Subject: Hand rivet nut tool for our fitters

Hello,

Our fitters put threaded inserts into sheet and tube that they can reach from one side only. We want a hand rivet nut tool, squeezed in one hand, for aluminium inserts M3, M4, M5 and M6 (ISO metric threads). We would take 20,000 a year, delivered with M4 fitted.

The M6 insert takes about 3.5 kN to set. An ordinary fitter should get that from 300 N at the middle of the handles, with at least 5 mm of pull. Some will keep squeezing after the insert is set, so 500 N at mid-handle, at any opening, must not damage the tool. Insert lengths vary, so the point where the pull starts must be adjustable over at least 5 mm. The insert has to spin on and off while the tool stays still.

Many holes lie 12 mm from a folded edge 25 mm high, and the tool must get in beside it.

It travels in a case pocket of 300 x 130 x 40 mm. It should stay shut there, and open by itself once it is released and the hand lets go. Please keep it under 0.65 kg with one size fitted. When it is fully shut, leave at least 12 mm between the handles where the fingers go.

Changing size should take no more than one ordinary spanner. The loose parts for the other sizes get lost, so they should travel on the tool. Workshops have swarf and some damp; our people will grease the tool.

The maker is a hand-tool works. One person assembles each tool at a bench with a small press, and one set of shaping tools has to serve all four insert sizes.

Regards,
Purchasing, site fittings

# The design

## What one squeeze has to deliver

3.5 kN from 300 N needs a ratio of 11.7. Over 5 mm of pull the hand must then travel at least 58 mm, whatever the mechanism. Long handles and a wide opening are the price of one-handed work.

The worst load is 500 N with the handles wide open, where the ratio is highest.

## A fixed handle, one lever and a pulled sleeve

The body is the head and the lower handle. A lever turns in the head and lifts a sleeve. The sleeve draws a threaded mandrel through a nosepiece, which holds back the insert's flange. Mid-grip is 178 mm from the pivot.

| Choice | Option | At the brief's limits | Verdict |
|---|---|---|---|
| Handles | both turn, forks side by side | a second pair of 4 mm cams makes the tool about 43 mm thick; the pocket is 40 | out |
| | one turns | 35 mm thick | taken |
| Cam arm | 10 mm | the same swing gives only 4.4 mm | out |
| | 16 mm | 300 × 178/16 = 3.3 kN | out |
| | 13.6 mm | 3.9 kN and 6.0 mm, before friction and play | taken |
| Push on sleeve | one central tongue | the mandrel, up to M6, is in the way | out |
| | two cams, R4 crests | about 2,930 MPa contact pressure | out |
| | two cams, R9 crests | about 1,960 MPa | taken |
| Nose thread | M8 × 1.25 | the M6 nosepiece keeps 3.6 mm²: about 2,100 MPa | out |
| | M8 × 0.75 | 10.1 mm²: 740 MPa | taken |
| Body | steel | over 40 cm³, so over 200 g heavier | out |
| | aluminium | about 0.57 kg for the whole tool | taken |

## Cams that turn an arc into a straight pull

With the handles open, the cams' arm is 11.9 mm, so a full squeeze gives 500 × 178/11.9 = 7.5 kN. Each cam is 4 mm wide. The sleeve has a collar 18.4 mm across to roof them; the 14.92 mm sleeve alone would cover only part of their width. I estimate that cams at 48 HRC bear about 2,400 MPa. The sleeve is made harder, at 52 HRC.

The crests slide about 1.6 mm across the roof, so the sleeve moves straight. R4 heels on the same centres push it down again. The 10 mm fork straddles the sleeve's 9.6 mm waist and keeps it from turning.

The pivot carries 7.5 + 0.5 = 8 kN. Each 4.4 mm head wall then sees 4,000/(4.4 × 9) = 101 MPa in bearing.

## Spinning the insert without turning the tool

The mandrel turns in a holder that screws into the sleeve. Its head bears on the holder's hexagon, and the hexagon sits on the sleeve, so the holder's thread carries none of the pull and need only be finger tight. The knob takes finger torque only.

A holder that sticks yields to an ordinary 13 mm spanner, whose jaws are up to 7 mm thick. The hexagon is 7.5 mm tall for this, which leaves 7.5 mm between head and knob when the tool is latched. A 4.5 mm hexagon would leave only 4.5 mm.

A retaining ring under the holder brings the mandrel back, with up to 0.6 mm of end play.

## Setting the start, and getting beside an edge

The nosepiece screws in or out of the nose, and a lock nut jams it. The nut allows 6.7 mm of adjustment. A recess in the sleeve's lower end makes room for the shank when it is wound in.

The nose is 20.5 mm across a 15 mm bore. Its wall carries 7,500/153 = 49 MPa.

## Stops, spring and latch

Opening ends when the sleeve meets the floor of its bore. Closing ends when the lever's web meets a lug on the body. A torsion spring under the lever opens the handles.

A wire loop on the lower grip lies over the upper one. The upper grip's end is about 1.6 mm further from the loop's hinge than the place where the loop sits. The fitter squeezes a little to free it.

## Materials and processes at 20,000 a year

Only the size-dependent pieces change between M3 and M6. They are turned, so the body's and lever's dies and the grips' moulds serve every size. Cold-headed mandrels would need heading dies for each size. Turned ones cost more each, but only stock thread rolls differ.

| Piece | Material and process | What this asks of the shape |
|---|---|---|
| Body | aluminium A380, die cast, machined, powder coated | channel open upward, 1.5° draft |
| Lever | 42CrMo4, drop forged, milled, hardened, powder coated | 6° draft, 1 mm of stock on each cheek |
| Grips | TPE, injection moulded round a side core | tapered sockets |
| Sleeve | 42CrMo4, turned, milled, hardened, ground | drilled deeper than its thread |
| Holder | 42CrMo4 hexagon bar, turned, hardened | relief under the hexagon |
| Mandrel | 42CrMo4, for M3 maraging steel; turned, thread rolled, hardened | 3.5 mm stem as the thread blank |
| Knob | 11SMnPb30, turned | blind hole with a drill point |
| Nosepiece | 42CrMo4, turned, hardened | relief no deeper than the thread root |
| Pivot pin | 16MnCr5, cold headed, case hardened, ground, plated | round head, stepped end |
| Spring, latch loop | spring steel, bent | inside radii of 1.5 wire diameters or more |

Bought: M8 × 0.75 lock nut, 5.3 × 12 × 1 washer, size 4 E-clip, 3 × 28 grooved pin and the mandrel's snap ring.

## Assembly at the bench

1. Push the grips onto body and lever.
2. Lay the spring in the head and press its grooved pin through.
3. Grease the cams, set them in the sleeve's notches, and lower lever and sleeve into the head together.
4. Push in the pivot pin; add washer and clip.
5. Press the knob on the mandrel, add holder and ring, and screw the unit into the sleeve.
6. Fit nosepiece and lock nut.
7. Close the latch loop through its eye and set a trial insert.

## Check against the brief

| Target | Verdict |
|---|---|
| 3.5 kN from 300 N | to be tested: 300 × 178/13.55 = 3.9 kN when shut, the lowest value, but friction may take about a tenth, which leaves 3.5 kN and nothing to spare; if it falls short, the handles must grow, for which the pocket has 39 mm |
| 5 mm of pull | not shown under load: 6.0 mm of travel, about 5.2 mm after all play, less the mandrel's stretch and the handles' bending, still to be worked out; if under 5 mm is left, the mandrel's end play must shrink |
| 500 N squeeze | missed behind the lug, where a small spot may bed in; M3's mandrel sees 7,500/5.03 = 1,490 MPa, over the roughly 1,300 that 42CrMo4 bears, unless the insert strips first, so it is of maraging steel, dearer but good for about 1,900 MPa; all sizes to be tested |
| Start adjustable by 5 mm | met: 6.7 mm |
| Insert spins, tool still | met: the mandrel's 5 mm rod turns in the holder's 5.2 mm bore, and the fork holds the sleeve |
| 12 mm from a 25 mm edge | met: 10.25 mm nose radius, clear for at least 29 mm with the nosepiece wound in |
| Case pocket | met: 261 × 118 × 35 mm |
| Under 0.65 kg | met: about 0.57 kg by estimate |
| Stays shut, opens itself | to be tested: the spring gives an estimated 2 to 5 N at mid-grip |
| 12 mm for fingers | met: about 15 mm at the tightest place behind the horns |
| One ordinary spanner | met: a 13 mm one fits the lock nut and, with the tool latched, a stuck holder |
| Loose parts on the tool | missed in part: three spare nosepieces screw into the belly, but the spare mandrel units don't; a rack for them must be worked out, clear of the fingers, the sheet and the folded edge, and within the pocket |
| Swarf and damp | to be tested: greased and coated, but the channel is open and unsealed |
| One person, small press | to be tried: the grips are pushed on and the grooved pin and the knob pressed, but the lever must be held against the spring while the pivot pin goes in; a bench fixture for that is to be worked out |
| One set of shaping tools | met: body, lever and grips share theirs, and the mandrels are turned, so that only stock thread rolls differ |

Other weak spots:

- Fully open, the grips span about 130 mm, too far for many hands. Setting the nosepiece so that the pull starts later helps, at the cost of stroke. We ask the buyer: may long inserts take two short squeezes, with the mandrel wound further in between?
- The aluminium handle should begin to yield at about 750 N on its end, so this is no two-hand tool.
- A small spot behind the lug may reach 220 MPa in compression, against 160 for the casting, and bed in. It needs more metal, to be worked out for 500 N at mid-handle.
- The pivot holes are plain aluminium and will wear. They need steel bushes, whose fit in the head walls is to be worked out.

Open points, none of them in the model below yet:

- Holding up release: rack, metal behind the lug, pivot bushes, pull under load, bench fixture, the tests named above, the buyer's answer.

design.py (build123d, millimetres) builds the pieces and their assembly, and ends with product, the parts list, where each made piece names the folder of its shop programs. Its other words: bodies: what moves as one, the first standing still; joins: how the copies of a body hold; joints: a tree, each at 0 in the pose drawn; after: joints that move first; holds_by: the pair that keeps a setting, or hand, or load; flexible: thin and springy; stops: copies that meet at the end of a range; loops: pins that close a linkage; springs: their two ends; order: each copy with the way it comes from, and how far; show: about six seconds of the product at work; stands: false if it is held, hung or bolted down; comes_out: pulls right out; slack: loose by nature, but captive; along: threaded on before the wire is fixed; in_place: wound, tied or threaded where it sits; yearly: how many are made in a year; spec: the ratings, loads, sizes and flows of such a product.

FILE: design.py
"""Hand rivet nut tool, latched. Each insert size from M3 to M6 has its own mandrel unit and nosepiece; this is the M4 set."""
from functools import cache
from math import asin, atan2, cos, degrees, hypot, radians, sin, sqrt, tan

from build123d import *


# The tool's frame: z up the mandrel, x back along the handles, z = 0 level with the pivot
LEAN = 9  # of the mandrel, with the handles lying level
PIVOT_X = 14
SPRING_PIN_X, SPRING_PIN_Z, SPRING_PIN_D = 25, -14.7, 3  # ISO 8740 grooved pin, in a drilled hole

# Body
HEAD_HALF, LUG_HALF, CAST_DRAFT = 14, 2.5, 1.5  # half widths and draft
HEAD_FRONT, HEAD_TOP, HEAD_EDGE, HANDLE_EDGE = -10.8, 23, 1.5, 0.8
HEAD_OUTLINE = [(HEAD_FRONT, HEAD_TOP), (16, HEAD_TOP), (66.5, 6.3), (65.5, -30), (13.5, -30), (HEAD_FRONT, -15.5)]
BELLY_START, BELLY_RISE, BELLY_R = (11, -28.6), 7.5, 22  # the crowned underside
NOSE_D, NOSE_END, NOSE_END_D, NOSE_CONE, NOSE_BLEND = 20.5, -47, 14.5, 5, 1.5
HANDLE_ROWS = [  # x, underside, top, the underside's crown, and the half width
    (60, -21.7, 7.5, 3.7, 12.3), (72, -20.1, 4.5, 3.3, 12.3), (84, -18.9, 1.4, 2.8, 12.3), (96, -18.9, -1.3, 2.3, 12.2),
    (108, -20.4, -3.5, 2, 12), (120, -21.5, -5.4, 1.8, 11.5), (132, -20.7, -6.5, 1.6, 10.9)]
LUG_OUTLINE = [(102, -18), (130, 8.5), (135.5, 7.7), (135.7, -5.6), (144, -6.4), (141, -18)]
LUG_CORNERS = [1, 1, 1, 2.5, 1, 1]
LABEL_START, LABEL_LENGTH, LABEL_TOP, LABEL_DEPTH = 19, 35, 28.3, 0.5  # a recess, placed along the belly
# Bosses along the belly take the three spare nosepieces. Each is stowed with its own lock nut run down to the disc:
# the nut seats on the boss, and the shank then ends behind the spring's coil and below the shut lever
STORE_FIRST, STORE_PITCH, STORE_COUNT = 23.5, 16, 3
STORE_D, STORE_FLARE, STORE_PROUD, STORE_RIB = 10, 2.5, 1.4, 4
FLOOR, FLOOR_LENGTH, LEDGE_X, LEDGE_Z = 4.5, 60, 11.5, -13  # inside of the head
CHANNEL_PLAN = [(-8.3, 9.6), (58, 9.6), (70, 6.4), (139.5, 5.9)]  # x, half width at z = 0
CHANNEL_FLOOR = [(84, -14.4), (96, -14.4), (122, -16), (145, -14.2)]
CHANNEL_CORNER, FLOOR_BLEND, FLOOR_FILLET, LUG_ROOT = 2.5, 30, 1.2, 0.7
BORE_D, BORE_FLOOR, BORE_RELIEF = 15, -35, 0.5  # guides the sleeve; its floor stops the opening
BODY_TANG = [(1, 6.3, 10.3), (99, 3.2, 6)]  # x, half height, half width in the grip's frame
TANG_FLANGE, TANG_WEB, TANG_POCKET = 3.4, 4.5, (0, 0.5)  # an I section over this share of its length
TANG_CROWN = 0.14  # of its half width

# Lever, about the pivot
FORGE_DRAFT, FORGE_EDGE, FLANGE_HALF, WEB_HALF = 6, 1.2, 6.5, 3.3
ARM_ROWS = [  # x, underside, flange's underside, top
    (0, -7.4, 1.2, 6.2), (10, -7.4, 2.6, 7.6), (20, -5.6, 5.4, 10.6), (30, -1.3, 10.2, 15.8), (40, 4.2, 16.3, 22.4),
    (50, 9.4, 21, 26.6), (60, 11.4, 22.1, 27.4), (70, 10.7, 21.7, 26.8), (80, 10.2, 21, 25.9),
    (90, 10.3, 20.2, 25), (100, 10.9, 19.9, 24.6), (110, 12, 20.2, 24.9), (120, 13.7, 21.1, 25.8)]
LEVER_TANG = [(4, 5.7, 7.5), (97, 3.1, 5.7)]  # x, half height, half width in the grip's frame
TANG_TEE = [(4.6, FLANGE_HALF), (3.3, 5.6)]  # its flange's thickness and half width
GRIP_RIB = [  # x, top, thickness, half width: widens the flange for the grip
    (-9, 5.5, 3.7, 5.5), (-7, 5.5, 3.9, 7.5), (4, 5.4, 3.9, 7.5), (60, 3.9, 3.1, 6.4), (72, 3.4, 2.8, 5)]
PANEL_AT, PANEL_SIZE, PANEL_TILT, PANEL_DEPTH = (74, 16.1), (27.5, 5.5), -3.5, 0.5
FORK_HALF, FORK_GAP, FORK_ROOT, ROOT_FLANK = 9, 10, 6.2, 75
CHEEK_STOCK = 1  # forged on each side of the fork, which is milled to run between the head's walls
HUB_OUTLINE, HUB_CORNERS = [(-21, -7.5), (-17.5, 10.5), (12, 9), (12, -9.5)], [5, 4, 8, 9]  # as forged, with stock round the cams
HUB_REACH, HUB_FLANK, HUB_EDGE, LEVER_HOLE = 12, 50, 1.5, 9.1
# Each cam has a wide crest that pulls and a heel that returns the sleeve, about one centre; cams and sleeve run in grease
CAM_ARM, CAM_SINK, CAM_RISE = 13.1, 3.5, 11  # that centre, ahead of and below the pivot with the lever CAM_RISE open
CREST_R, HEEL_R, CAM_SPAN = 9, 4, 22
CAM_NECK_R, CAM_NECKS = 3.5, (5.2, 3.6)  # how far the necks lie behind heel and crest
SQUEEZE = 2.2  # degrees from latched to the lug

# Grips, each in its own frame: x along the socket. Outlines run from the mouth round the end and back
UPPER_GRIP_AT, UPPER_GRIP_RISE, UPPER_MOUTH = (140.5, 21), 13, (-1.7, -11)  # mouth: x, slant
LOWER_GRIP_AT, LOWER_GRIP_RISE, LOWER_MOUTH = (143, -12.5), 7, (-0.9, 13)
UPPER_OUTLINE = [
    (-6, 8.5), (2, 8.3), (9, 8.1), (13, 8.7), (16, 11.2), (17.3, 14.5), (18.5, 17.7), (21.2, 18.8), (23.8, 17.4),
    (25.1, 14), (27.7, 10), (33, 7.7), (40, 7.6), (54, 7.7), (71, 7.1), (88, 6), (97, 5.3), (100, 5), (101.3, 4),
    (102, 0.3), (101.3, -3.4), (100, -4.4), (97, -4.7), (88, -4.8), (76, -5), (54, -5.7), (30, -7.2), (10, -8.4), (-6, -9)]
LOWER_OUTLINE = [
    (-6, 8.8), (8, 8.7), (20, 8.7), (32, 8), (43, 8.5), (55, 7.3), (65, 7.6), (77, 5.9), (89, 5.3), (98, 4.8), (101.5, 4.4),
    (102.7, 3.5), (103.4, -0.1), (102.7, -3.8), (101.5, -4.7), (97, -5.7), (91, -7.1), (86.3, -8.4), (81, -6.8), (75.5, -5.4),
    (70.5, -7.8), (65.4, -9.5), (59.7, -7.9), (54, -6.6), (49, -8.3), (43.7, -10.2), (37.5, -8.6), (31.4, -7.4), (26.5, -9),
    (23.5, -12.2), (21.8, -15.4), (19.1, -17), (16.3, -15.8), (14.2, -12.8), (11, -9.9), (6, -8.3), (0, -8.3), (-6, -8.4)]
GRIP_LENGTH, GRIP_FLAT = 103, (6.8, 3.7)  # half height of the flat sides at mouth and end
MOUTH_HALF, MOUTH_BEVEL = 7, 4
UPPER_HALF, LOWER_HALF = (10, 7.8), (12.2, 8)  # half widths at mouth and end
GRIP_TIGHT, TIP_LEAD = 0.2, 2.5  # the soft socket stretches over its tang
BARB_SHARES, BARB, BARB_LENGTH, BARB_HALF = (0.2, 0.42, 0.64), 0.8, 7, 3  # along each tang
EYE_AT, EYE_R, EYE_FOOT, EYE_HOLE, EYE_HALF = (89.7, 8.7), 5, 5, 4, 2

# Pulling sleeve: the cams lie in two notches, the holder screws into its top
SLEEVE_D, SLEEVE_TOP, SLEEVE_LENGTH, SLEEVE_BORE, SLEEVE_CHAMFER = 14.92, 22, 51.5, 6.5, 1
SLEEVE_WAIST, CAM_PLAY, SLEEVE_THREAD, SLEEVE_POCKET = 9.6, 0.2, 13.3, 14.8
COLLAR_D, COLLAR_AF, COLLAR = 18.4, 12, 14.5  # roofs the cams' whole width; its flats clear the lever's hub and the head's front
RECESS_D, RECESS = 8.5, 7.5  # takes the end of the nosepiece when that is wound right in

# Mandrel unit
HOLDER_AF, HOLDER_HEX, HOLDER_CROWN = 13, 7.5, 0.7  # done up finger tight; an ordinary 13 mm spanner (jaws up to 7 mm) fits with the tool latched
HOLDER_THREAD, HOLDER_SHANK, HOLDER_BORE = 9, 11.8, 5.2  # M9 x 1; the pull goes through the hexagon's seat
FINE_PITCH, RELIEF, RELIEF_DEPTH, CHAMFER = 1, 2, 0.7, 0.5
MANDREL_THREAD, MANDREL_LENGTH = 4, 103  # ISO M4 x 0.7, for the rivet nut
ROD_D, ROD_LENGTH, ROD_CONE, STEM_D, THREAD_LENGTH = 5, 50, 2, 3.5, 22  # the stem is the blank for a rolled 6g thread
MANDREL_HEAD_D, MANDREL_HEAD = 7.08, 8  # bears on the holder; its knurl cuts into the soft knob
RING_WIRE, RING_GROOVE_D, RING_GROOVE, END_PLAY = 0.8, 4.2, 1, 0.4  # DIN 7993 A5
KNOB_D, KNOB_LENGTH, KNOB_DOME, KNOB_GAP = 14, 14.5, 1.3, 1
KNOB_HOLE, KNOB_DRILL, KNOB_DRILLED = 7, 6.8, 7.6

# Nosepiece: M8 x 0.75, with a relief no deeper than the thread's root. The fine pitch leaves the one for M6 (bore 6.1)
# a section of 10 mm2, which at 46 HRC bears 13 kN, against 7.5 kN from a full squeeze
NOSE_THREAD, NOSE_PITCH, NOSE_ROOT = 8, 0.75, 7.08
NOSE_SHANK, NOSE_BORE = 25.5, 4.2  # the bore passes the M4 mandrel; the shank runs right through the nose
NOSE_SINK = 8.5  # leads the shank into the body's threads
DISC_D, DISC, DISC_EDGE, ANVIL_Z = 14, 4.2, 1, -64.7
NUT_AF, NUT = 13, 6.8  # ISO 4032

# Pivot
PIVOT_HOLE, PIVOT_D, PIVOT_HEAD_D, PIVOT_HEAD = 9, 8.96, 12, 2.7
PIVOT_PLAY, CLIP_PLAY = 0.6, 0.2  # the washer seats on the pin's shoulder, clear of the body
PIVOT_END_D, PIVOT_END, WASHER_D, WASHER_BORE, WASHER = 5, 3.4, 12, 5.3, 1
CLIP_GROOVE_D, CLIP_GROOVE, CLIP_D, CLIP, CLIP_TURN = 4, 0.75, 9, 0.7, 32  # DIN 6799

# Return spring; PRELOAD: the degrees by which it is wound up when latched
SPRING_WIRE, COIL_R, COIL_PITCH, COIL_TURNS = 2, 4.5, 2.6, 5
FIXED_LEG, MOVING_LEG, HOOK, HOOK_R, PRELOAD = 32.5, 27, 12, 4, 50
FIXED_RISE, LEG_RISE = 3.8, 20.8  # of the legs, to the floor and to the lever's web
SPRING_SEAT = [(-0.3, -2), (0.45, 3), (3, 3), (3.3, -2)]  # a rib on the floor, from the fixed leg's end; it keeps the coil forward

# Latch loop: corners of one side as half width, height over the eye, bend radius
LATCH_WIRE, LATCH_LEAN, LATCH_SWING, LATCH_BUTT, LATCH_GAP = 1.6, 12.8, 95, 23, 0.2
LATCH_CORNERS = [(5.2, 1.2, 3.2), (5.2, 12, 8), (10, 20, 8), (10, 42.2, 7.5)]

# Worked out
BELLY = Pos(BELLY_START[0], 0, BELLY_START[1]) * Rot(0, -BELLY_RISE, 0)
UPPER_GRIP = Pos(UPPER_GRIP_AT[0], 0, UPPER_GRIP_AT[1]) * Rot(0, -UPPER_GRIP_RISE, 0)
LOWER_GRIP = Pos(LOWER_GRIP_AT[0], 0, LOWER_GRIP_AT[1]) * Rot(0, -LOWER_GRIP_RISE, 0)
LEVER_TANG_AT = Pos(-PIVOT_X, 0, 0) * UPPER_GRIP
STORES = [STORE_FIRST + k * STORE_PITCH for k in range(STORE_COUNT)]
TAPPED = [Pos(0, 0, NOSE_END), *[BELLY * Pos(x, 0, -STORE_PROUD) for x in STORES]]  # mouths of the threads that take a nosepiece
CAM_REACH, CAM_DIP = hypot(CAM_ARM, CAM_SINK), degrees(atan2(CAM_SINK, CAM_ARM)) - CAM_RISE
CAM_X, CAM_Z = PIVOT_X - CAM_REACH * cos(radians(CAM_DIP)), -CAM_REACH * sin(radians(CAM_DIP))
NOTCH, NOTCH_DOWN = CREST_R + HEEL_R + CAM_PLAY, SLEEVE_TOP - CAM_Z - CREST_R - CAM_PLAY / 2  # their height, and their roof below the sleeve's top
SLEEVE_DROP = SLEEVE_TOP - SLEEVE_LENGTH - BORE_FLOOR
HOLDER_TOP, HOLDER_CORNER = SLEEVE_TOP + HOLDER_HEX, HOLDER_AF / sqrt(3)
GROOVE_DOWN = HOLDER_HEX + HOLDER_SHANK + END_PLAY
PIVOT_SHANK = 2 * HEAD_HALF + PIVOT_PLAY
PIVOT_LENGTH, CLIP_DOWN = PIVOT_SHANK + PIVOT_END, PIVOT_SHANK + WASHER + CLIP_PLAY
COIL_WRAP = 360 * COIL_TURNS + 180 + FIXED_RISE - LEG_RISE
COIL_WIDTH = COIL_PITCH * COIL_WRAP / 360
COIL = Pos(SPRING_PIN_X, 0, SPRING_PIN_Z) * Rot(0, -FIXED_RISE, 0) * Pos((SPRING_WIRE + SPRING_PIN_D) / 2 - COIL_R, 0, 0)  # ahead of its pin
DOME_R = (KNOB_D**2 / 4 + KNOB_DOME**2) / (2 * KNOB_DOME)
OPEN = degrees(asin((SLEEVE_DROP - CAM_Z) / CAM_REACH)) - CAM_DIP
SLEEVE_LIFT = CAM_REACH * sin(radians(SQUEEZE - CAM_DIP)) - CAM_Z
WIND_IN = 360 * (NOSE_END - NUT - ANVIL_Z - DISC) / NOSE_PITCH  # degrees, until the lock nut lies between disc and nose
WIND_OUT = 360 * (ANVIL_Z + DISC + NOSE_SHANK + MANDREL_LENGTH - HOLDER_TOP + 1) / NOSE_PITCH  # until it is off the mandrel
DRILL_POINT = tan(radians(20))  # of a 140 degree drill
UP = (Align.CENTER, Align.CENTER, Align.MIN)


def between(a, b, share):
    return a + (b - a) * share


def taper_at(rows, share):
    """The row that lies this share of the way between a taper's two ends."""
    return [between(a, b, share) for a, b in zip(*rows)]


def on_belly(along, up):
    """x and z of a point that is measured along and above the body's underside."""
    point = (BELLY * Pos(along, 0, up)).position
    return point.X, point.Z


def pad(side, half, taper, edge):
    """A side outline raised to both sides of the parting, with draft and rounded edges."""
    with BuildPart() as solid:
        with BuildSketch(Plane.XZ):
            add(side)
        extrude(amount=half)
        draft(solid.faces().sort_by(Axis.Y)[1:-1], Plane.XZ, taper)
        fillet(solid.faces().sort_by(Axis.Y)[0].edges(), edge)
        mirror(about=Plane.XZ)
    return solid.part


def outline(points, radius=0):
    """A closed polygon, its corners rounded by one radius or by one each."""
    with BuildSketch() as sketch:
        with BuildLine():
            if radius:
                FilletPolyline(points, radius=radius, close=True)
            else:
                Polyline(points, close=True)
        make_face()
    return sketch.sketch


def turned(points):
    """A half section of (radius, z) points, revolved."""
    with BuildPart() as solid:
        with BuildSketch(Plane.XZ):
            add(outline(points))
        revolve(axis=Axis.Z)
    return solid.part


def tip_waste(tang):
    """Taken off a tang's end, for draft and as the grip's lead-in."""
    x, high, half = tang[1]
    side = [(x - TIP_LEAD, 2 * half), (x + half, 2 * half)]
    with BuildPart() as waste:
        with BuildSketch():
            add(outline([(x - 0.1, 0), *side, *[(u, -v) for u, v in side[::-1]]]))
        extrude(amount=2 * high, both=True)
    return waste.part


def barbs(frame, tang, taper):
    """Saw teeth on both edges of a tang: the grip slides on over their ramps and hangs on their steep faces."""
    tooth = pad(outline([(0, -2), (0, BARB), (1.5, BARB), (BARB_LENGTH, -0.5), (BARB_LENGTH, -2)]), BARB_HALF, taper, 0.3)
    rows = [taper_at(tang, share) for share in BARB_SHARES]
    return [frame * Rot(turn, 0, 0) * Pos(x, 0, high) * tooth for x, high, _ in rows for turn in (0, 180)]


def handle_section(x, bottom, top, crown, half):
    """Crowned below, and falling off the parting on top."""
    low, high = bottom + crown, top - half * tan(radians(CAST_DRAFT))
    with BuildSketch(Plane.YZ.offset(x)) as section:
        with BuildLine():
            Polyline((-half, low), (-half, high), (0, top), (half, high), (half, low))
            ThreePointArc((half, low), (0, bottom), (-half, low))
        make_face()
        fillet([v for v in section.vertices() if abs(v.X) > 1], HANDLE_EDGE)
    return section.sketch


def tang_section(x, high, half):
    return handle_section(x, -high, high, TANG_CROWN * half, half)


@cache
def body_head():
    with BuildPart() as head:
        with BuildSketch(Plane.XZ):
            add(outline(HEAD_OUTLINE))
        extrude(amount=HEAD_HALF)
        draft(head.faces().sort_by(Axis.Y)[1:-1], Plane.XZ, CAST_DRAFT)
        with BuildSketch(BELLY * Plane.YZ.location):
            with Locations((0, BELLY_R)):
                Circle(BELLY_R)
                Rectangle(2 * BELLY_R, 3 * BELLY_R, align=(Align.CENTER, Align.MIN))
        extrude(amount=80, both=True, mode=Mode.INTERSECT)
        fillet([e for e in head.edges() if e.center().Y < -1], HEAD_EDGE)
        with BuildSketch(BELLY * Plane.XZ.offset(HEAD_HALF - LABEL_DEPTH).location):
            with Locations((LABEL_START, 0)):
                RectangleRounded(LABEL_LENGTH, LABEL_TOP, 0.5, align=Align.MIN)
        extrude(amount=LABEL_DEPTH + 0.1, taper=-30, mode=Mode.SUBTRACT)
        mirror(about=Plane.XZ)
    return head.part


@cache
def body_outside():
    """The casting before its channel is cored: head, nose, storage bosses, handle, tang and lug."""
    with BuildPart() as body:
        add(body_head())
        with BuildSketch(Plane.XZ) as nose:
            add(outline([(0, NOSE_END), (NOSE_END_D / 2, NOSE_END), (NOSE_D / 2, NOSE_END + NOSE_CONE), (NOSE_D / 2, LEDGE_Z), (0, LEDGE_Z)]))
            fillet([v for v in nose.vertices() if v.X > 1 and v.Y < BORE_FLOOR], NOSE_BLEND)
        revolve(axis=Axis.Z)
        with Locations(BELLY * Pos(0, 0, -STORE_PROUD)):
            with Locations([(x, 0) for x in STORES]):
                Cone(STORE_D / 2, STORE_D / 2 + STORE_FLARE, FLOOR, align=UP)
            with Locations((STORES[1], 0)):
                Box(STORES[-1] - STORES[0], STORE_RIB, FLOOR - 1, align=UP)
        loft([handle_section(*row) for row in HANDLE_ROWS] + [tang_section(*taper_at(BODY_TANG, k / 8)).moved(LOWER_GRIP) for k in range(9)])
        add(stop_lug())
        add(tip_waste(BODY_TANG).moved(LOWER_GRIP), mode=Mode.SUBTRACT)
        add(barbs(LOWER_GRIP, BODY_TANG, CAST_DRAFT))
        ends = [taper_at(BODY_TANG, share) for share in TANG_POCKET]
        with BuildSketch(LOWER_GRIP * Plane.XZ.offset(TANG_WEB / 2).location):
            add(outline([(x, TANG_FLANGE - high) for x, high, _ in ends] + [(x, high - TANG_FLANGE) for x, high, _ in ends[::-1]], 0.8))
        pocket = extrude(amount=HEAD_HALF, taper=-2 * CAST_DRAFT, mode=Mode.PRIVATE)
        pocket = pocket.fillet(0.6, pocket.faces().sort_by(Axis.Y)[-1].edges())
        add(pocket, mode=Mode.SUBTRACT)
        mirror(pocket, Plane.XZ, mode=Mode.SUBTRACT)
    return body.part


@cache
def body_channel():
    """The room for sleeve, lever and spring, open upward."""
    low, high = -30, 40
    shrink = -low * tan(radians(CAST_DRAFT))
    (front, first), *middle, (rear, last) = CHANNEL_PLAN
    side = [(x, half - shrink) for x, half in [(front + shrink, first), *middle, (rear - shrink, last)]]
    with BuildPart() as room:
        with BuildSketch(Plane.XY.offset(low)):
            add(outline(side + [(x, -half) for x, half in side[::-1]], CHANNEL_CORNER))
        extrude(amount=high - low, dir=(0, 0, 1))
        draft(room.faces().filter_by(Plane.XY, reverse=True), Plane.XY.offset(low), -CAST_DRAFT)
        with BuildSketch(Plane.XZ):
            with BuildLine():
                floor = FilletPolyline((HEAD_FRONT, LEDGE_Z), (LEDGE_X, LEDGE_Z), on_belly(1.5, FLOOR), on_belly(FLOOR_LENGTH, FLOOR),
                                       *CHANNEL_FLOOR, radius=2 * [CHANNEL_CORNER] + 4 * [FLOOR_BLEND])
                Polyline(floor @ 0, (HEAD_FRONT, high), (CHANNEL_FLOOR[-1][0], high), floor @ 1)
            make_face()
        extrude(amount=HEAD_HALF, both=True, mode=Mode.INTERSECT)
        floors = [f for f in room.faces() if f.normal_at().Z < -0.03]
        fillet([e for e in room.edges() if sum(e in f.edges() for f in floors) == 1], FLOOR_FILLET)
    return room.part


@cache
def stop_lug():
    """Rises from the channel's floor and meets the lever's web."""
    with BuildPart() as lug:
        with BuildSketch(Plane.XZ):
            add(outline(LUG_OUTLINE, LUG_CORNERS))
        extrude(amount=LUG_HALF, both=True)
        draft(lug.faces().filter_by(Plane.XZ), Plane.XY, CAST_DRAFT)
        sides = lug.faces().sort_by(Axis.Y)
        fillet(sides[0].edges() + sides[-1].edges(), HANDLE_EDGE)
    return lug.part


def channel_core():
    """The channel less the lug, which is blended into its floor, and less the spring's seat."""
    with BuildPart() as core:
        add(body_channel())
        add(stop_lug(), mode=Mode.SUBTRACT)
        fillet(core.edges(Select.NEW), LUG_ROOT)
        with BuildSketch(COIL * Pos(FIXED_LEG, 0, -COIL_R - SPRING_WIRE / 2) * Plane.XZ.location):
            add(outline(SPRING_SEAT, 0.8))
        extrude(amount=HEAD_HALF, both=True, mode=Mode.SUBTRACT)
    return core.part

def make_body():
    with BuildPart() as body:
        add(body_outside())
        add(channel_core(), mode=Mode.SUBTRACT)
        with Locations((0, 0, BORE_FLOOR + BORE_RELIEF)):
            Cylinder(BORE_D / 2, LEDGE_Z + 2 - BORE_FLOOR, align=UP, mode=Mode.SUBTRACT)
        with Locations((0, 0, BORE_FLOOR)):
            Cylinder((BORE_D - BORE_RELIEF) / 2, BORE_RELIEF, align=UP, mode=Mode.SUBTRACT)
        with Locations([mouth * Rot(180, 0, 0) for mouth in TAPPED]):
            CounterSinkHole(NOSE_THREAD / 2, NOSE_SINK / 2, BORE_FLOOR - NOSE_END, 90)
        with BuildSketch(Plane.XZ):
            with Locations((PIVOT_X, 0)):
                Circle(PIVOT_HOLE / 2)
            with Locations((SPRING_PIN_X, SPRING_PIN_Z)):
                Circle(SPRING_PIN_D / 2)
        extrude(amount=HEAD_HALF, both=True, mode=Mode.SUBTRACT)
    return body.part


def tee_section(x, bottom, under, top, flange):
    """The lever's T, with draft to both sides of the parting."""
    slope = tan(radians(FORGE_DRAFT))
    side = [(flange, top - flange * slope), (flange, under + (flange - WEB_HALF) * slope),
            (WEB_HALF, under), (WEB_HALF, bottom + WEB_HALF * slope)]
    with BuildSketch(Plane.YZ.offset(x)) as section:
        add(outline([(0, top), *side, (0, bottom), *[(-y, z) for y, z in side[::-1]]]))
        fillet([v for v in section.vertices() if abs(v.X) > 1], FORGE_EDGE)
    return section.sketch


def rib_section(x, top, thick, half):
    """The two ribs that widen the flange under the grip."""
    fall = half * tan(radians(FORGE_DRAFT))
    side = [(half, top - fall), (half, top - thick + fall / 2)]
    with BuildSketch(Plane.YZ.offset(x)) as section:
        add(outline([(0, top), *side, (0, top - thick - fall / 2), *[(-y, z) for y, z in side[::-1]]]))
        fillet([v for v in section.vertices() if abs(v.X) > 1], 0.8)
    return section.sketch


@cache
def lever_forging():
    """As forged, with stock round the cams and on the cheeks."""
    with BuildPart() as lever:
        sections = [tee_section(*row, FLANGE_HALF) for row in ARM_ROWS]
        for k in range(10):
            (x, high, _), (thick, flange) = taper_at(LEVER_TANG, k / 9), taper_at(TANG_TEE, k / 9)
            sections.append(tee_section(x, -high, high - thick, high, flange).moved(LEVER_TANG_AT))
        loft(sections)
        add(tip_waste(LEVER_TANG).moved(LEVER_TANG_AT), mode=Mode.SUBTRACT)
        loft([rib_section(*row).moved(LEVER_TANG_AT) for row in GRIP_RIB], ruled=True)
        add(barbs(LEVER_TANG_AT, LEVER_TANG, FORGE_DRAFT))
        add(pad(outline(HUB_OUTLINE, HUB_CORNERS), FORK_HALF + CHEEK_STOCK, FORGE_DRAFT, HUB_EDGE))
        with BuildSketch(Plane.XZ.offset(WEB_HALF - PANEL_DEPTH)):
            with Locations(PANEL_AT):
                SlotOverall(*PANEL_SIZE, PANEL_TILT)
        panel = extrude(amount=PANEL_DEPTH + 0.1, taper=-40, mode=Mode.SUBTRACT)
        mirror(panel, Plane.XZ, mode=Mode.SUBTRACT)
    return lever.part


def fork_root():
    """Corners of the slot's root, from below to above: a wedge that points at the cams."""
    back = HUB_REACH / tan(radians(ROOT_FLANK)) - FORK_ROOT
    return [(back, -HUB_REACH), (-FORK_ROOT, 0), (back, HUB_REACH)]


def cam_path():
    """The cams' outline and their necks, with the pivot at the origin and the cams on -x."""
    centre, span = (-CAM_ARM, -CAM_SINK), sin(radians(CAM_SPAN))
    with BuildLine() as path:
        heel = CenterArc(centre, HEEL_R, 180, 90 + CAM_SPAN)
        crest = CenterArc(centre, CREST_R, 90 + CAM_SPAN, -2 * CAM_SPAN)
        tip = JernArc(crest @ 0, -(crest % 0), (HEEL_R - CREST_R * span) / (1 - span), 90 - CAM_SPAN)
        Line(tip @ 1, heel @ 0)
        for arc, behind, flank in zip((heel, crest), CAM_NECKS, (-HUB_FLANK, HUB_FLANK)):
            neck = arc @ 1 + arc % 1 * behind
            FilletPolyline(arc @ 1, neck, neck + Vector(HUB_REACH, 0).rotate(Axis.Z, flank), radius=CAM_NECK_R)
    return path.wire()


def ahead_of(path):
    """All that lies in front of a path across the lever."""
    start, end = path @ 0, path @ 1
    with BuildSketch() as waste:
        with BuildLine():
            add(path)
            Polyline(start, (-2 * CAM_ARM, start.Y), (-2 * CAM_ARM, end.Y), end)
        make_face()
    return waste.sketch


def make_lever():
    cam_plane = Plane.XZ.location * Rot(0, 0, -CAM_RISE)
    cams, fork = ahead_of(cam_path()), ahead_of(Wire.make_polygon(fork_root(), close=False))
    with BuildPart() as lever:
        add(lever_forging())
        with BuildSketch(Plane.XZ.offset(FORK_HALF)):
            add(outline(HUB_OUTLINE))
        cheek = extrude(amount=CHEEK_STOCK, mode=Mode.SUBTRACT)
        mirror(cheek, Plane.XZ, mode=Mode.SUBTRACT)
        with BuildSketch(cam_plane):
            add(cams)
        extrude(amount=FORK_HALF, both=True, mode=Mode.SUBTRACT)
        with BuildSketch(cam_plane):
            add(fork)
        extrude(amount=FORK_GAP / 2, both=True, mode=Mode.SUBTRACT)
        with Locations(cam_plane):
            Hole(LEVER_HOLE / 2)
    return lever.part


def mouth_waste(x, slant):
    """All that lies before a grip's slanted mouth, whose upper and lower lips are bevelled."""
    side = [(0, MOUTH_HALF), (MOUTH_BEVEL, MOUTH_HALF + MOUTH_BEVEL), (MOUTH_BEVEL, 60), (-60, 60)]
    with BuildPart() as waste:
        with BuildSketch(Plane.XZ.location * Pos(x, 0) * Rot(0, 0, -slant)):
            add(outline(side + [(u, -v) for u, v in side[::-1]], 2))
        extrude(amount=60, both=True)
    return waste.part


def grip_outside(points, halves, mouth):
    """Flat sides that round over to the outline on the parting."""
    lengths = [0]
    for a, b in zip(points, points[1:]):
        lengths.append(lengths[-1] + (Vector(b) - Vector(a)).length)
    sections = []
    for turn in range(-90, 91, 15):
        full, row = cos(radians(turn)), []
        for x, z in points:
            share = x / GRIP_LENGTH
            flat = z * min(0.8, between(*GRIP_FLAT, share) / abs(z))
            x -= (1 - full) * share**4
            row.append((x, between(*halves, x / GRIP_LENGTH) * sin(radians(turn)), between(flat, z, full)))
        sections.append(Face(Wire([Edge.make_spline(row, parameters=lengths), Edge.make_line(row[-1], row[0])])))
    with BuildPart() as grip:
        loft(sections)
        add(mouth_waste(*mouth), mode=Mode.SUBTRACT)
    return grip.part


def socket_rows(tang):
    """A tang's taper, a little tight, from before the mouth to the tip."""
    rows = [taper_at(tang, share) for share in (-0.1, 1)]
    return [(x, high - GRIP_TIGHT, half - GRIP_TIGHT) for x, high, half in rows]


def upper_socket():
    with BuildPart() as socket:
        for x, high, half in socket_rows(LEVER_TANG):
            roof = high - half * tan(radians(FORGE_DRAFT))
            with BuildSketch(Plane.YZ.offset(x)) as section:
                add(outline([(0, high), (half, roof), (half, -roof), (0, -high), (-half, -roof), (-half, roof)]))
                fillet([v for v in section.vertices() if abs(v.X) > 1], FORGE_EDGE)
        loft()
    return socket.part


def lower_socket():
    with BuildPart() as socket:
        loft([tang_section(*row) for row in socket_rows(BODY_TANG)])
    return socket.part


def upper_grip_outside():
    return grip_outside(UPPER_OUTLINE, UPPER_HALF, UPPER_MOUTH)


def lower_grip_outside():
    with BuildPart() as grip:
        add(grip_outside(LOWER_OUTLINE, LOWER_HALF, LOWER_MOUTH))
        with BuildSketch(mode=Mode.PRIVATE) as eye:
            with BuildLine():
                top = CenterArc(EYE_AT, EYE_R, 0, 180)
                rear = JernArc(top @ 0, (0, -1), EYE_FOOT, 60)
                front = JernArc(top @ 1, (0, -1), EYE_FOOT, -60)
                Polyline(front @ 1, front @ 1 - (0, 3), rear @ 1 - (0, 3), rear @ 1)
            make_face()
        add(pad(eye.sketch, EYE_HALF, 3, 0.8))
        with Locations(Plane.XZ.location * Pos(EYE_AT)):
            Hole(EYE_HOLE / 2)
    return grip.part


def make_upper_grip():
    with BuildPart() as grip:
        add(upper_grip_outside())
        add(upper_socket(), mode=Mode.SUBTRACT)
    return grip.part


def make_lower_grip():
    with BuildPart() as grip:
        add(lower_grip_outside())
        add(lower_socket(), mode=Mode.SUBTRACT)
    return grip.part


def make_sleeve():
    """z = 0 is its top."""
    r, bore, thread, core = SLEEVE_D / 2, SLEEVE_BORE / 2, HOLDER_THREAD / 2, (HOLDER_THREAD - FINE_PITCH) / 2
    recess, collar = RECESS_D / 2, COLLAR_D / 2
    with BuildPart() as sleeve:
        add(turned([(thread, 0), (collar - CHAMFER, 0), (collar, -CHAMFER), (collar, -COLLAR), (r, -COLLAR),
                    (r, SLEEVE_CHAMFER - SLEEVE_LENGTH), (r - SLEEVE_CHAMFER, -SLEEVE_LENGTH), (recess, -SLEEVE_LENGTH), (recess, RECESS - SLEEVE_LENGTH),
                    (bore, RECESS - SLEEVE_LENGTH + (recess - bore) * DRILL_POINT),
                    (bore, -SLEEVE_POCKET - (core - bore) * DRILL_POINT), (core, -SLEEVE_POCKET),
                    (core, -SLEEVE_THREAD), (thread, -SLEEVE_THREAD)]))
        with BuildSketch(Plane.YZ):
            with Locations([(side * (SLEEVE_WAIST / 2 + r / 2), -NOTCH_DOWN) for side in (1, -1)]):
                Rectangle(r, NOTCH, align=(Align.CENTER, Align.MAX))
        extrude(amount=collar, both=True, mode=Mode.SUBTRACT)
        with GridLocations(COLLAR_AF + r, 0, 2, 1):
            Box(r, COLLAR_D, 2 * (COLLAR + CHAMFER), mode=Mode.SUBTRACT)
    return sleeve.part


def screw_shank(d, root, length):
    """Half section of a fine thread under a shoulder at z = 0: relief, thread and lead."""
    return [(root / 2, 0), (root / 2, -RELIEF), (d / 2, -RELIEF), (d / 2, (d - root) / 2 - length), (root / 2, -length)]


def make_holder():
    """z = 0 is the face that seats on the sleeve."""
    flat, corner, bore = HOLDER_AF / 2, HOLDER_CORNER, HOLDER_BORE / 2
    with BuildPart() as holder:
        add(turned([(bore, HOLDER_HEX), (flat - CHAMFER, HOLDER_HEX), (corner + 0.05, HOLDER_HEX - HOLDER_CROWN),
                    (corner + 0.05, 0), *screw_shank(HOLDER_THREAD, HOLDER_THREAD - 2 * RELIEF_DEPTH, HOLDER_SHANK), (bore, -HOLDER_SHANK)]))
        with BuildSketch():
            RegularPolygon(corner, 6)
        extrude(amount=HOLDER_SHANK, both=True, mode=Mode.INTERSECT)
    return holder.part


def make_mandrel():
    """z = 0 is the underside of its head."""
    head, rod, stem, thread = MANDREL_HEAD_D / 2, ROD_D / 2, STEM_D / 2, MANDREL_THREAD / 2
    start = THREAD_LENGTH - MANDREL_LENGTH
    with BuildPart() as mandrel:
        add(turned([(0, MANDREL_HEAD), (head - CHAMFER, MANDREL_HEAD), (head, MANDREL_HEAD - CHAMFER), (head, 0), (rod, 0),
                    (rod, -ROD_LENGTH), (stem, -ROD_LENGTH - ROD_CONE), (stem, start), (thread, start),
                    (thread, CHAMFER - MANDREL_LENGTH), (thread - CHAMFER, -MANDREL_LENGTH), (0, -MANDREL_LENGTH)]))
        with BuildSketch(Plane.XY.offset(-GROOVE_DOWN)):  # the ring's groove has a flat bottom
            Circle(rod)
            Circle(RING_GROOVE_D / 2, mode=Mode.SUBTRACT)
        extrude(amount=-RING_GROOVE, mode=Mode.SUBTRACT)
    return mandrel.part


def make_knob():
    """z = 0 is its underside."""
    # The diamond knurl that is rolled on its side is drawn smooth
    r, hole, drilled, seat = KNOB_D / 2, KNOB_HOLE / 2, KNOB_DRILL / 2, MANDREL_HEAD - KNOB_GAP
    with BuildPart() as knob:
        with BuildSketch(Plane.XZ):
            with BuildLine():
                side = Polyline((0, KNOB_LENGTH), (0, KNOB_DRILLED + drilled * DRILL_POINT), (drilled, KNOB_DRILLED),
                                (drilled, seat), (hole, seat), (hole, 0), (r - CHAMFER, 0), (r, CHAMFER), (r, KNOB_LENGTH - KNOB_DOME))
                RadiusArc(side @ 0, side @ 1, DOME_R)
            make_face()
        revolve(axis=Axis.Z)
    return knob.part


def make_nosepiece():
    """z = 0 is the anvil face."""
    # The diamond knurl that is rolled on its disc is drawn smooth
    with BuildPart() as nosepiece:
        Cylinder(DISC_D / 2, DISC, align=UP)
        fillet(nosepiece.edges().filter_by(GeomType.CIRCLE), DISC_EDGE)
        add(turned([(0, DISC), *[(r, DISC - z) for r, z in screw_shank(NOSE_THREAD, NOSE_ROOT, NOSE_SHANK)], (0, DISC + NOSE_SHANK)]))
        Hole(NOSE_BORE / 2)
    return nosepiece.part


def make_pivot_pin():
    """z = 0 is the underside of its head."""
    head, shank, end = PIVOT_HEAD_D / 2, PIVOT_D / 2, PIVOT_END_D / 2
    with BuildPart() as pin:
        add(turned([(0, PIVOT_HEAD), (head - CHAMFER, PIVOT_HEAD), (head, PIVOT_HEAD - CHAMFER), (head, 0), (shank, 0),
                    (shank, CHAMFER - PIVOT_SHANK), (shank - CHAMFER, -PIVOT_SHANK), (end, -PIVOT_SHANK),
                    (end, CHAMFER - PIVOT_LENGTH), (end - CHAMFER, -PIVOT_LENGTH), (0, -PIVOT_LENGTH)]))
        with BuildSketch(Plane.XY.offset(-CLIP_DOWN)):
            Circle(end)
            Circle(CLIP_GROOVE_D / 2, mode=Mode.SUBTRACT)
        extrude(amount=-CLIP_GROOVE, mode=Mode.SUBTRACT)
    return pin.part


def wire(path, d):
    with BuildPart() as bent:
        with BuildSketch(Plane(path @ 0, z_dir=path % 0)):
            Circle(d / 2)
        sweep(path=path)
    return bent.part


def spring_path():
    """The coil lies about z; the fixed leg runs out along +x."""
    coil = Helix(COIL_PITCH, COIL_WIDTH, COIL_R, lefthand=True).edge().rotate(Axis.Z, -90)
    steps = round(COIL_WRAP / 45)
    handle = 4 / 3 * COIL_R * tan(radians(COIL_WRAP / steps / 4))
    leg = Vector(-1, 0).rotate(Axis.Z, -COIL_WRAP)
    ways = [Vector(-1, 0), *[coil % (k / steps) for k in range(1, steps)], leg]
    with BuildLine() as path:
        Line((FIXED_LEG, -COIL_R), coil @ 0)
        for k in range(steps):
            start, end = coil @ (k / steps), coil @ ((k + 1) / steps)
            Bezier(start, start + ways[k] * handle, end - ways[k + 1] * handle, end)
        knee = coil @ 1 + leg * MOVING_LEG
        FilletPolyline(coil @ 1, knee, knee - Vector(0, 0, HOOK), radius=HOOK_R)
    return path.wire()


def make_spring():
    return wire(spring_path(), SPRING_WIRE)


def latch_path():
    """In its own plane, with the eye's centre at the origin; the ends butt on the far side."""
    side = [(x, y) for x, y, _ in LATCH_CORNERS]
    radii = [r for _, _, r in LATCH_CORNERS]
    wide = side[-1][0]
    with BuildLine() as path:
        FilletPolyline((wide, LATCH_BUTT), *side[2::-1], *[(-x, y) for x, y in side], side[-1], (wide, LATCH_BUTT + LATCH_GAP),
                       radius=radii[2::-1] + radii + radii[-1:])
    return path.wire()


def make_latch():
    return wire(latch_path(), LATCH_WIRE)


def make_lock_nut():
    flat, corner, bore = NUT_AF / 2, NUT_AF / sqrt(3), NOSE_THREAD / 2
    with BuildPart() as nut:
        add(turned([(bore, 0), (flat, 0), (corner + 0.2, 0.8), (corner + 0.2, NUT - 0.8), (flat, NUT), (bore, NUT)]))
        with BuildSketch():
            RegularPolygon(corner, 6)
        extrude(amount=NUT, mode=Mode.INTERSECT)
    return nut.part


def make_washer():
    with BuildPart() as washer:
        Cylinder(WASHER_D / 2, WASHER, align=UP)
        Hole(WASHER_BORE / 2)
    return washer.part


def make_e_clip():
    """Open toward +x."""
    with BuildPart() as clip:
        with BuildSketch():
            Circle(CLIP_D / 2)
            Circle(CLIP_GROOVE_D / 2, mode=Mode.SUBTRACT)
            add(outline([(0, -1.7), (1.8, -1.7), (4.5, -3), (4.5, 3), (1.8, 1.7), (0, 1.7)]), mode=Mode.SUBTRACT)
            with BuildLine():
                for start in (90, 210):
                    CenterArc((0, 0), CLIP_GROOVE_D / 2 + 0.3, start, 60)
            trace(line_width=1.4, mode=Mode.SUBTRACT)
        extrude(amount=CLIP)
    return clip.part


def make_spring_pin():
    # Three ridges, 3.2 across, hold it in its hole; drawn plain
    with BuildPart() as pin:
        Cylinder(SPRING_PIN_D / 2, 2 * HEAD_HALF, align=UP)
        chamfer(pin.edges().filter_by(GeomType.CIRCLE), 0.3)
    return pin.part


def make_ring():
    with BuildPart() as ring:
        with BuildSketch(Plane.XZ):
            with Locations(((RING_GROOVE_D + RING_WIRE) / 2, 0)):
                Circle(RING_WIRE / 2)
        revolve(axis=Axis.Z, revolution_arc=335)
    return ring.part


# Places in the tool's frame
POSE = Pos(0, 0, (MANDREL_LENGTH - HOLDER_TOP) * cos(radians(LEAN))) * Rot(0, LEAN, 0)
HOLDER_TURN, NUT_TURN = 35, 20  # where the hexagons come tight
NEAR = Rot(90, 0, 0)  # z toward the near side
PIVOT = Pos(PIVOT_X, 0, 0)
SPRING = COIL * Pos(0, COIL_WIDTH / 2, 0) * NEAR
EYE = Pos((LOWER_GRIP * Pos(EYE_AT[0], 0, EYE_AT[1])).position)
LATCH = EYE * Rot(0, -LATCH_LEAN, 0) * Plane.YZ.location


def at(place):
    return list((POSE * place).position)


def way(x, y, z, frame=Pos()):
    return list((POSE * frame * Pos(x, y, z)).position - (POSE * frame).position)

if __name__ == "__main__":
    assembly = Compound(children=[
        POSE * make_body(),  # Body-1
        POSE * PIVOT * make_lever(),  # Lever-1
        POSE * UPPER_GRIP * make_upper_grip(),  # Upper grip-1
        POSE * LOWER_GRIP * make_lower_grip(),  # Lower grip-1
        POSE * Pos(0, 0, SLEEVE_TOP) * make_sleeve(),  # Sleeve-1
        POSE * Pos(0, 0, SLEEVE_TOP) * Rot(0, 0, HOLDER_TURN) * make_holder(),  # Holder-1
        POSE * Pos(0, 0, HOLDER_TOP) * make_mandrel(),  # Mandrel-1
        POSE * Pos(0, 0, HOLDER_TOP + KNOB_GAP) * make_knob(),  # Knob-1
        POSE * Pos(0, 0, HOLDER_TOP - GROOVE_DOWN - RING_GROOVE / 2) * make_ring(),  # Retaining ring-1
        POSE * Pos(0, 0, ANVIL_Z) * make_nosepiece(),  # Nosepiece-1
        POSE * Pos(0, 0, NOSE_END - NUT) * Rot(0, 0, NUT_TURN) * make_lock_nut(),  # Lock nut-1
        POSE * PIVOT * Pos(0, HEAD_HALF, 0) * Rot(-90, 0, 0) * make_pivot_pin(),  # Pivot pin-1
        POSE * PIVOT * Pos(0, HEAD_HALF - PIVOT_SHANK, 0) * NEAR * make_washer(),  # Washer-1
        POSE * PIVOT * Pos(0, HEAD_HALF - CLIP_DOWN, 0) * NEAR * Rot(0, 0, CLIP_TURN) * make_e_clip(),  # E-clip-1
        POSE * Pos(SPRING_PIN_X, HEAD_HALF, SPRING_PIN_Z) * NEAR * make_spring_pin(),  # Spring pin-1
        POSE * SPRING * make_spring(),  # Spring-1
        POSE * LATCH * make_latch(),  # Latch loop-1
    ])

GREEN, BLACK = "#2c7d62 paint", "#3a3a3e plastic"
product = {
    "name": "Hand rivet nut tool",
    "yearly": 20000,
    "stands": False,
    "pieces": {
        "Body": {"folder": "body", "material": "aluminium A380", "finish": GREEN,
                 "threads": [{"male": False, "d": NOSE_THREAD, "pitch": NOSE_PITCH, "from": [0, 0, NOSE_END], "to": [0, 0, BORE_FLOOR]}]},
        "Lever": {"folder": "lever", "material": "alloy steel 42CrMo4", "finish": GREEN},
        "Upper grip": {"folder": "upper_grip", "material": "TPE", "finish": BLACK},
        "Lower grip": {"folder": "lower_grip", "material": "TPE", "finish": BLACK},
        "Sleeve": {"folder": "sleeve", "material": "alloy steel 42CrMo4", "finish": "blackened steel",
                   "threads": [{"male": False, "d": HOLDER_THREAD, "pitch": FINE_PITCH, "from": [0, 0, 0], "to": [0, 0, -SLEEVE_THREAD]}]},
        "Holder": {"folder": "holder", "material": "alloy steel 42CrMo4", "finish": "blackened steel",
                   "threads": [{"male": True, "d": HOLDER_THREAD, "pitch": FINE_PITCH, "from": [0, 0, -RELIEF], "to": [0, 0, -HOLDER_SHANK]}]},
        "Mandrel": {"folder": "mandrel", "material": "alloy steel 42CrMo4", "finish": "blackened steel"},
        "Knob": {"folder": "knob", "material": "free-cutting steel 11SMnPb30", "finish": "blackened steel"},
        "Nosepiece": {"folder": "nosepiece", "material": "alloy steel 42CrMo4", "finish": "blackened steel",
                      "threads": [{"male": True, "d": NOSE_THREAD, "pitch": NOSE_PITCH, "from": [0, 0, DISC + RELIEF], "to": [0, 0, DISC + NOSE_SHANK]}]},
        "Pivot pin": {"folder": "pivot_pin", "material": "case-hardening steel 16MnCr5", "finish": "zinc steel"},
        "Spring": {"folder": "spring", "material": "spring steel", "finish": "blackened steel", "flexible": True},
        "Latch loop": {"folder": "latch_loop", "material": "spring steel", "finish": "nickel"},
        "Lock nut": {"bought": "ISO4032 M8x0.75", "finish": "blackened steel"},  # with this pitch it is sold as DIN 934
        "Washer": {"bought": "plain washer NF E 25-514 M5, 5.3 x 12 x 1", "material": "steel", "finish": "zinc steel"},
        "E-clip": {"bought": "DIN6799 4", "finish": "blackened steel"},
        "Spring pin": {"bought": "grooved pin ISO 8740 3 x 28", "material": "steel", "finish": "zinc steel"},
        "Retaining ring": {"bought": "round wire snap ring DIN 7993 A5", "material": "spring steel", "finish": "blackened steel", "flexible": True},
    },
    "bodies": {
        "frame": ["Body-1"],
        "lever": ["Lever-1", "Upper grip-1"],
        "sleeve": ["Sleeve-1", "Holder-1"],  # the holder is tight in use, and unscrews for a change of size
        "mandrel": ["Mandrel-1", "Knob-1", "Retaining ring-1"],
        "nosepiece": ["Nosepiece-1"],
        "nut": ["Lock nut-1"],
        "latch": ["Latch loop-1"],
    },
    "joins": [["Upper grip-1", "Lever-1", "press"], ["Lower grip-1", "Body-1", "press"], ["Spring pin-1", "Body-1", "press"],
              ["Knob-1", "Mandrel-1", "press"], ["Retaining ring-1", "Mandrel-1", "snap"], ["E-clip-1", "Pivot pin-1", "snap"]],
    "joints": [
        # Only opening needs the latch off: the last degrees of squeeze are free with it on
        {"name": "lever", "type": "hinge", "on": "frame", "moves": "lever", "at": at(PIVOT), "axis": [0, -1, 0],
         "range": [-SQUEEZE, OPEN], "after": {"latch": LATCH_SWING}, "holds_by": ["Latch loop-1", "Upper grip-1"]},
        {"name": "pull", "type": "slide", "on": "frame", "moves": "sleeve", "at": at(Pos()), "axis": way(0, 0, 1),
         "range": [-SLEEVE_DROP, SLEEVE_LIFT]},
        {"name": "spin", "type": "hinge", "on": "sleeve", "moves": "mandrel", "at": at(Pos(0, 0, HOLDER_TOP)), "axis": way(0, 0, 1)},
        # The nosepiece leaves its thread after 16 turns out, and is then pulled off the mandrel
        {"name": "setting", "type": "screw", "on": "frame", "moves": "nosepiece", "at": at(Pos(0, 0, NOSE_END)), "axis": way(0, 0, 1),
         "pitch": NOSE_PITCH, "range": [-WIND_OUT, WIND_IN], "after": {"lock": -WIND_IN}, "holds_by": ["Lock nut-1", "Body-1"],
         "comes_out": True},
        {"name": "lock", "type": "screw", "on": "nosepiece", "moves": "nut", "at": at(Pos(0, 0, NOSE_END)), "axis": way(0, 0, 1),
         "pitch": NOSE_PITCH, "range": [-WIND_IN, 0]},
        {"name": "latch", "type": "hinge", "on": "frame", "moves": "latch", "at": at(EYE), "axis": [0, 1, 0],
         "range": [0, LATCH_SWING], "after": {"lever": -SQUEEZE}, "slack": True},
    ],
    "loops": [{"between": ["sleeve", "lever"], "type": "slot", "at": at(Pos(CAM_X, 0, CAM_Z)), "axis": [0, 1, 0], "along": way(1, 0, 0)}],
    "stops": [{"joint": "lever", "at": -SQUEEZE, "between": ["Lever-1", "Body-1"]},
              {"joint": "lever", "at": OPEN, "between": ["Sleeve-1", "Body-1"]},
              {"joint": "lock", "at": -WIND_IN, "between": ["Lock nut-1", "Nosepiece-1"]},
              {"joint": "lock", "at": 0, "between": ["Lock nut-1", "Body-1"]}],
    "springs": [{"copy": "Spring-1", "from": ["frame", at(SPRING * Pos(spring_path() @ 0))], "to": ["lever", at(SPRING * Pos(spring_path() @ 1))]}],
    "order": [
        {"put": ["Body-1"]},
        {"put": ["Lower grip-1"], "from": way(1, 0, 0, LOWER_GRIP), "travel": 110},
        {"put": ["Spring-1"], "from": way(0, 0, 1), "travel": 60},  # goes in unwound, and the lever winds it up
        {"put": ["Spring pin-1"], "from": [0, -1, 0], "travel": 30},
        {"group": "lever", "steps": [
            {"put": ["Lever-1"]},
            {"put": ["Upper grip-1"], "from": way(1, 0, 0, UPPER_GRIP), "travel": 110},
            {"put": ["Sleeve-1"], "from": way(-1, 0, 0), "travel": 20}]},
        {"put": ["@lever"], "from": way(0, 0, 1), "travel": 60},
        {"put": ["Pivot pin-1"], "from": [0, 1, 0], "travel": 35},
        {"put": ["Washer-1"], "from": [0, -1, 0], "travel": 10},
        {"put": ["E-clip-1"], "from": way(-1, 0, 0, Rot(0, -CLIP_TURN, 0)), "travel": 10},
        {"group": "mandrel", "steps": [
            {"put": ["Mandrel-1"]},
            {"put": ["Knob-1"], "from": way(0, 0, 1), "travel": 12},
            {"put": ["Holder-1"], "from": way(0, 0, -1), "travel": 108},
            {"put": ["Retaining ring-1"], "from": way(0, 0, -1), "travel": 90}]},
        {"put": ["@mandrel"], "from": way(0, 0, 1), "travel": 105},  # screwed home, like the nut and the nosepiece
        {"group": "nosepiece", "steps": [{"put": ["Nosepiece-1"]}, {"put": ["Lock nut-1"], "from": way(0, 0, 1), "travel": 20}]},
        {"put": ["@nosepiece"], "from": way(0, 0, -1), "travel": 40},
        {"put": ["Latch loop-1"], "in_place": "opened"},
    ],
    "spec": {
        "size": [260, None, 117], "grams": 569, "mates": [["Mandrel-1", "M4"]],
        "work": [{"drive": "lever", "by": "hand", "out": "pull", "travel": 6, "newtons": 4000}],
        "loads": [{"joint": "lever", "newtons": 500}],  # a full squeeze against an insert that is already set
    },
    "show": [
        {"move": {"lever": -SQUEEZE}, "seconds": 0.3},
        {"move": {"latch": LATCH_SWING}, "seconds": 0.6},
        {"move": {"lever": OPEN}, "seconds": 0.8},
        {"move": {"spin": -720}, "seconds": 0.8},  # into the insert
        {"move": {"lever": -SQUEEZE}, "seconds": 1.2},  # sets it
        {"move": {"lever": OPEN}, "seconds": 0.6},
        {"move": {"spin": 0}, "seconds": 0.8},  # out of it
        {"move": {"lever": -SQUEEZE}, "seconds": 0.6},
        {"move": {"latch": 0}, "seconds": 0.5},
        {"move": {"lever": 0}, "seconds": 0.3},
    ],
}
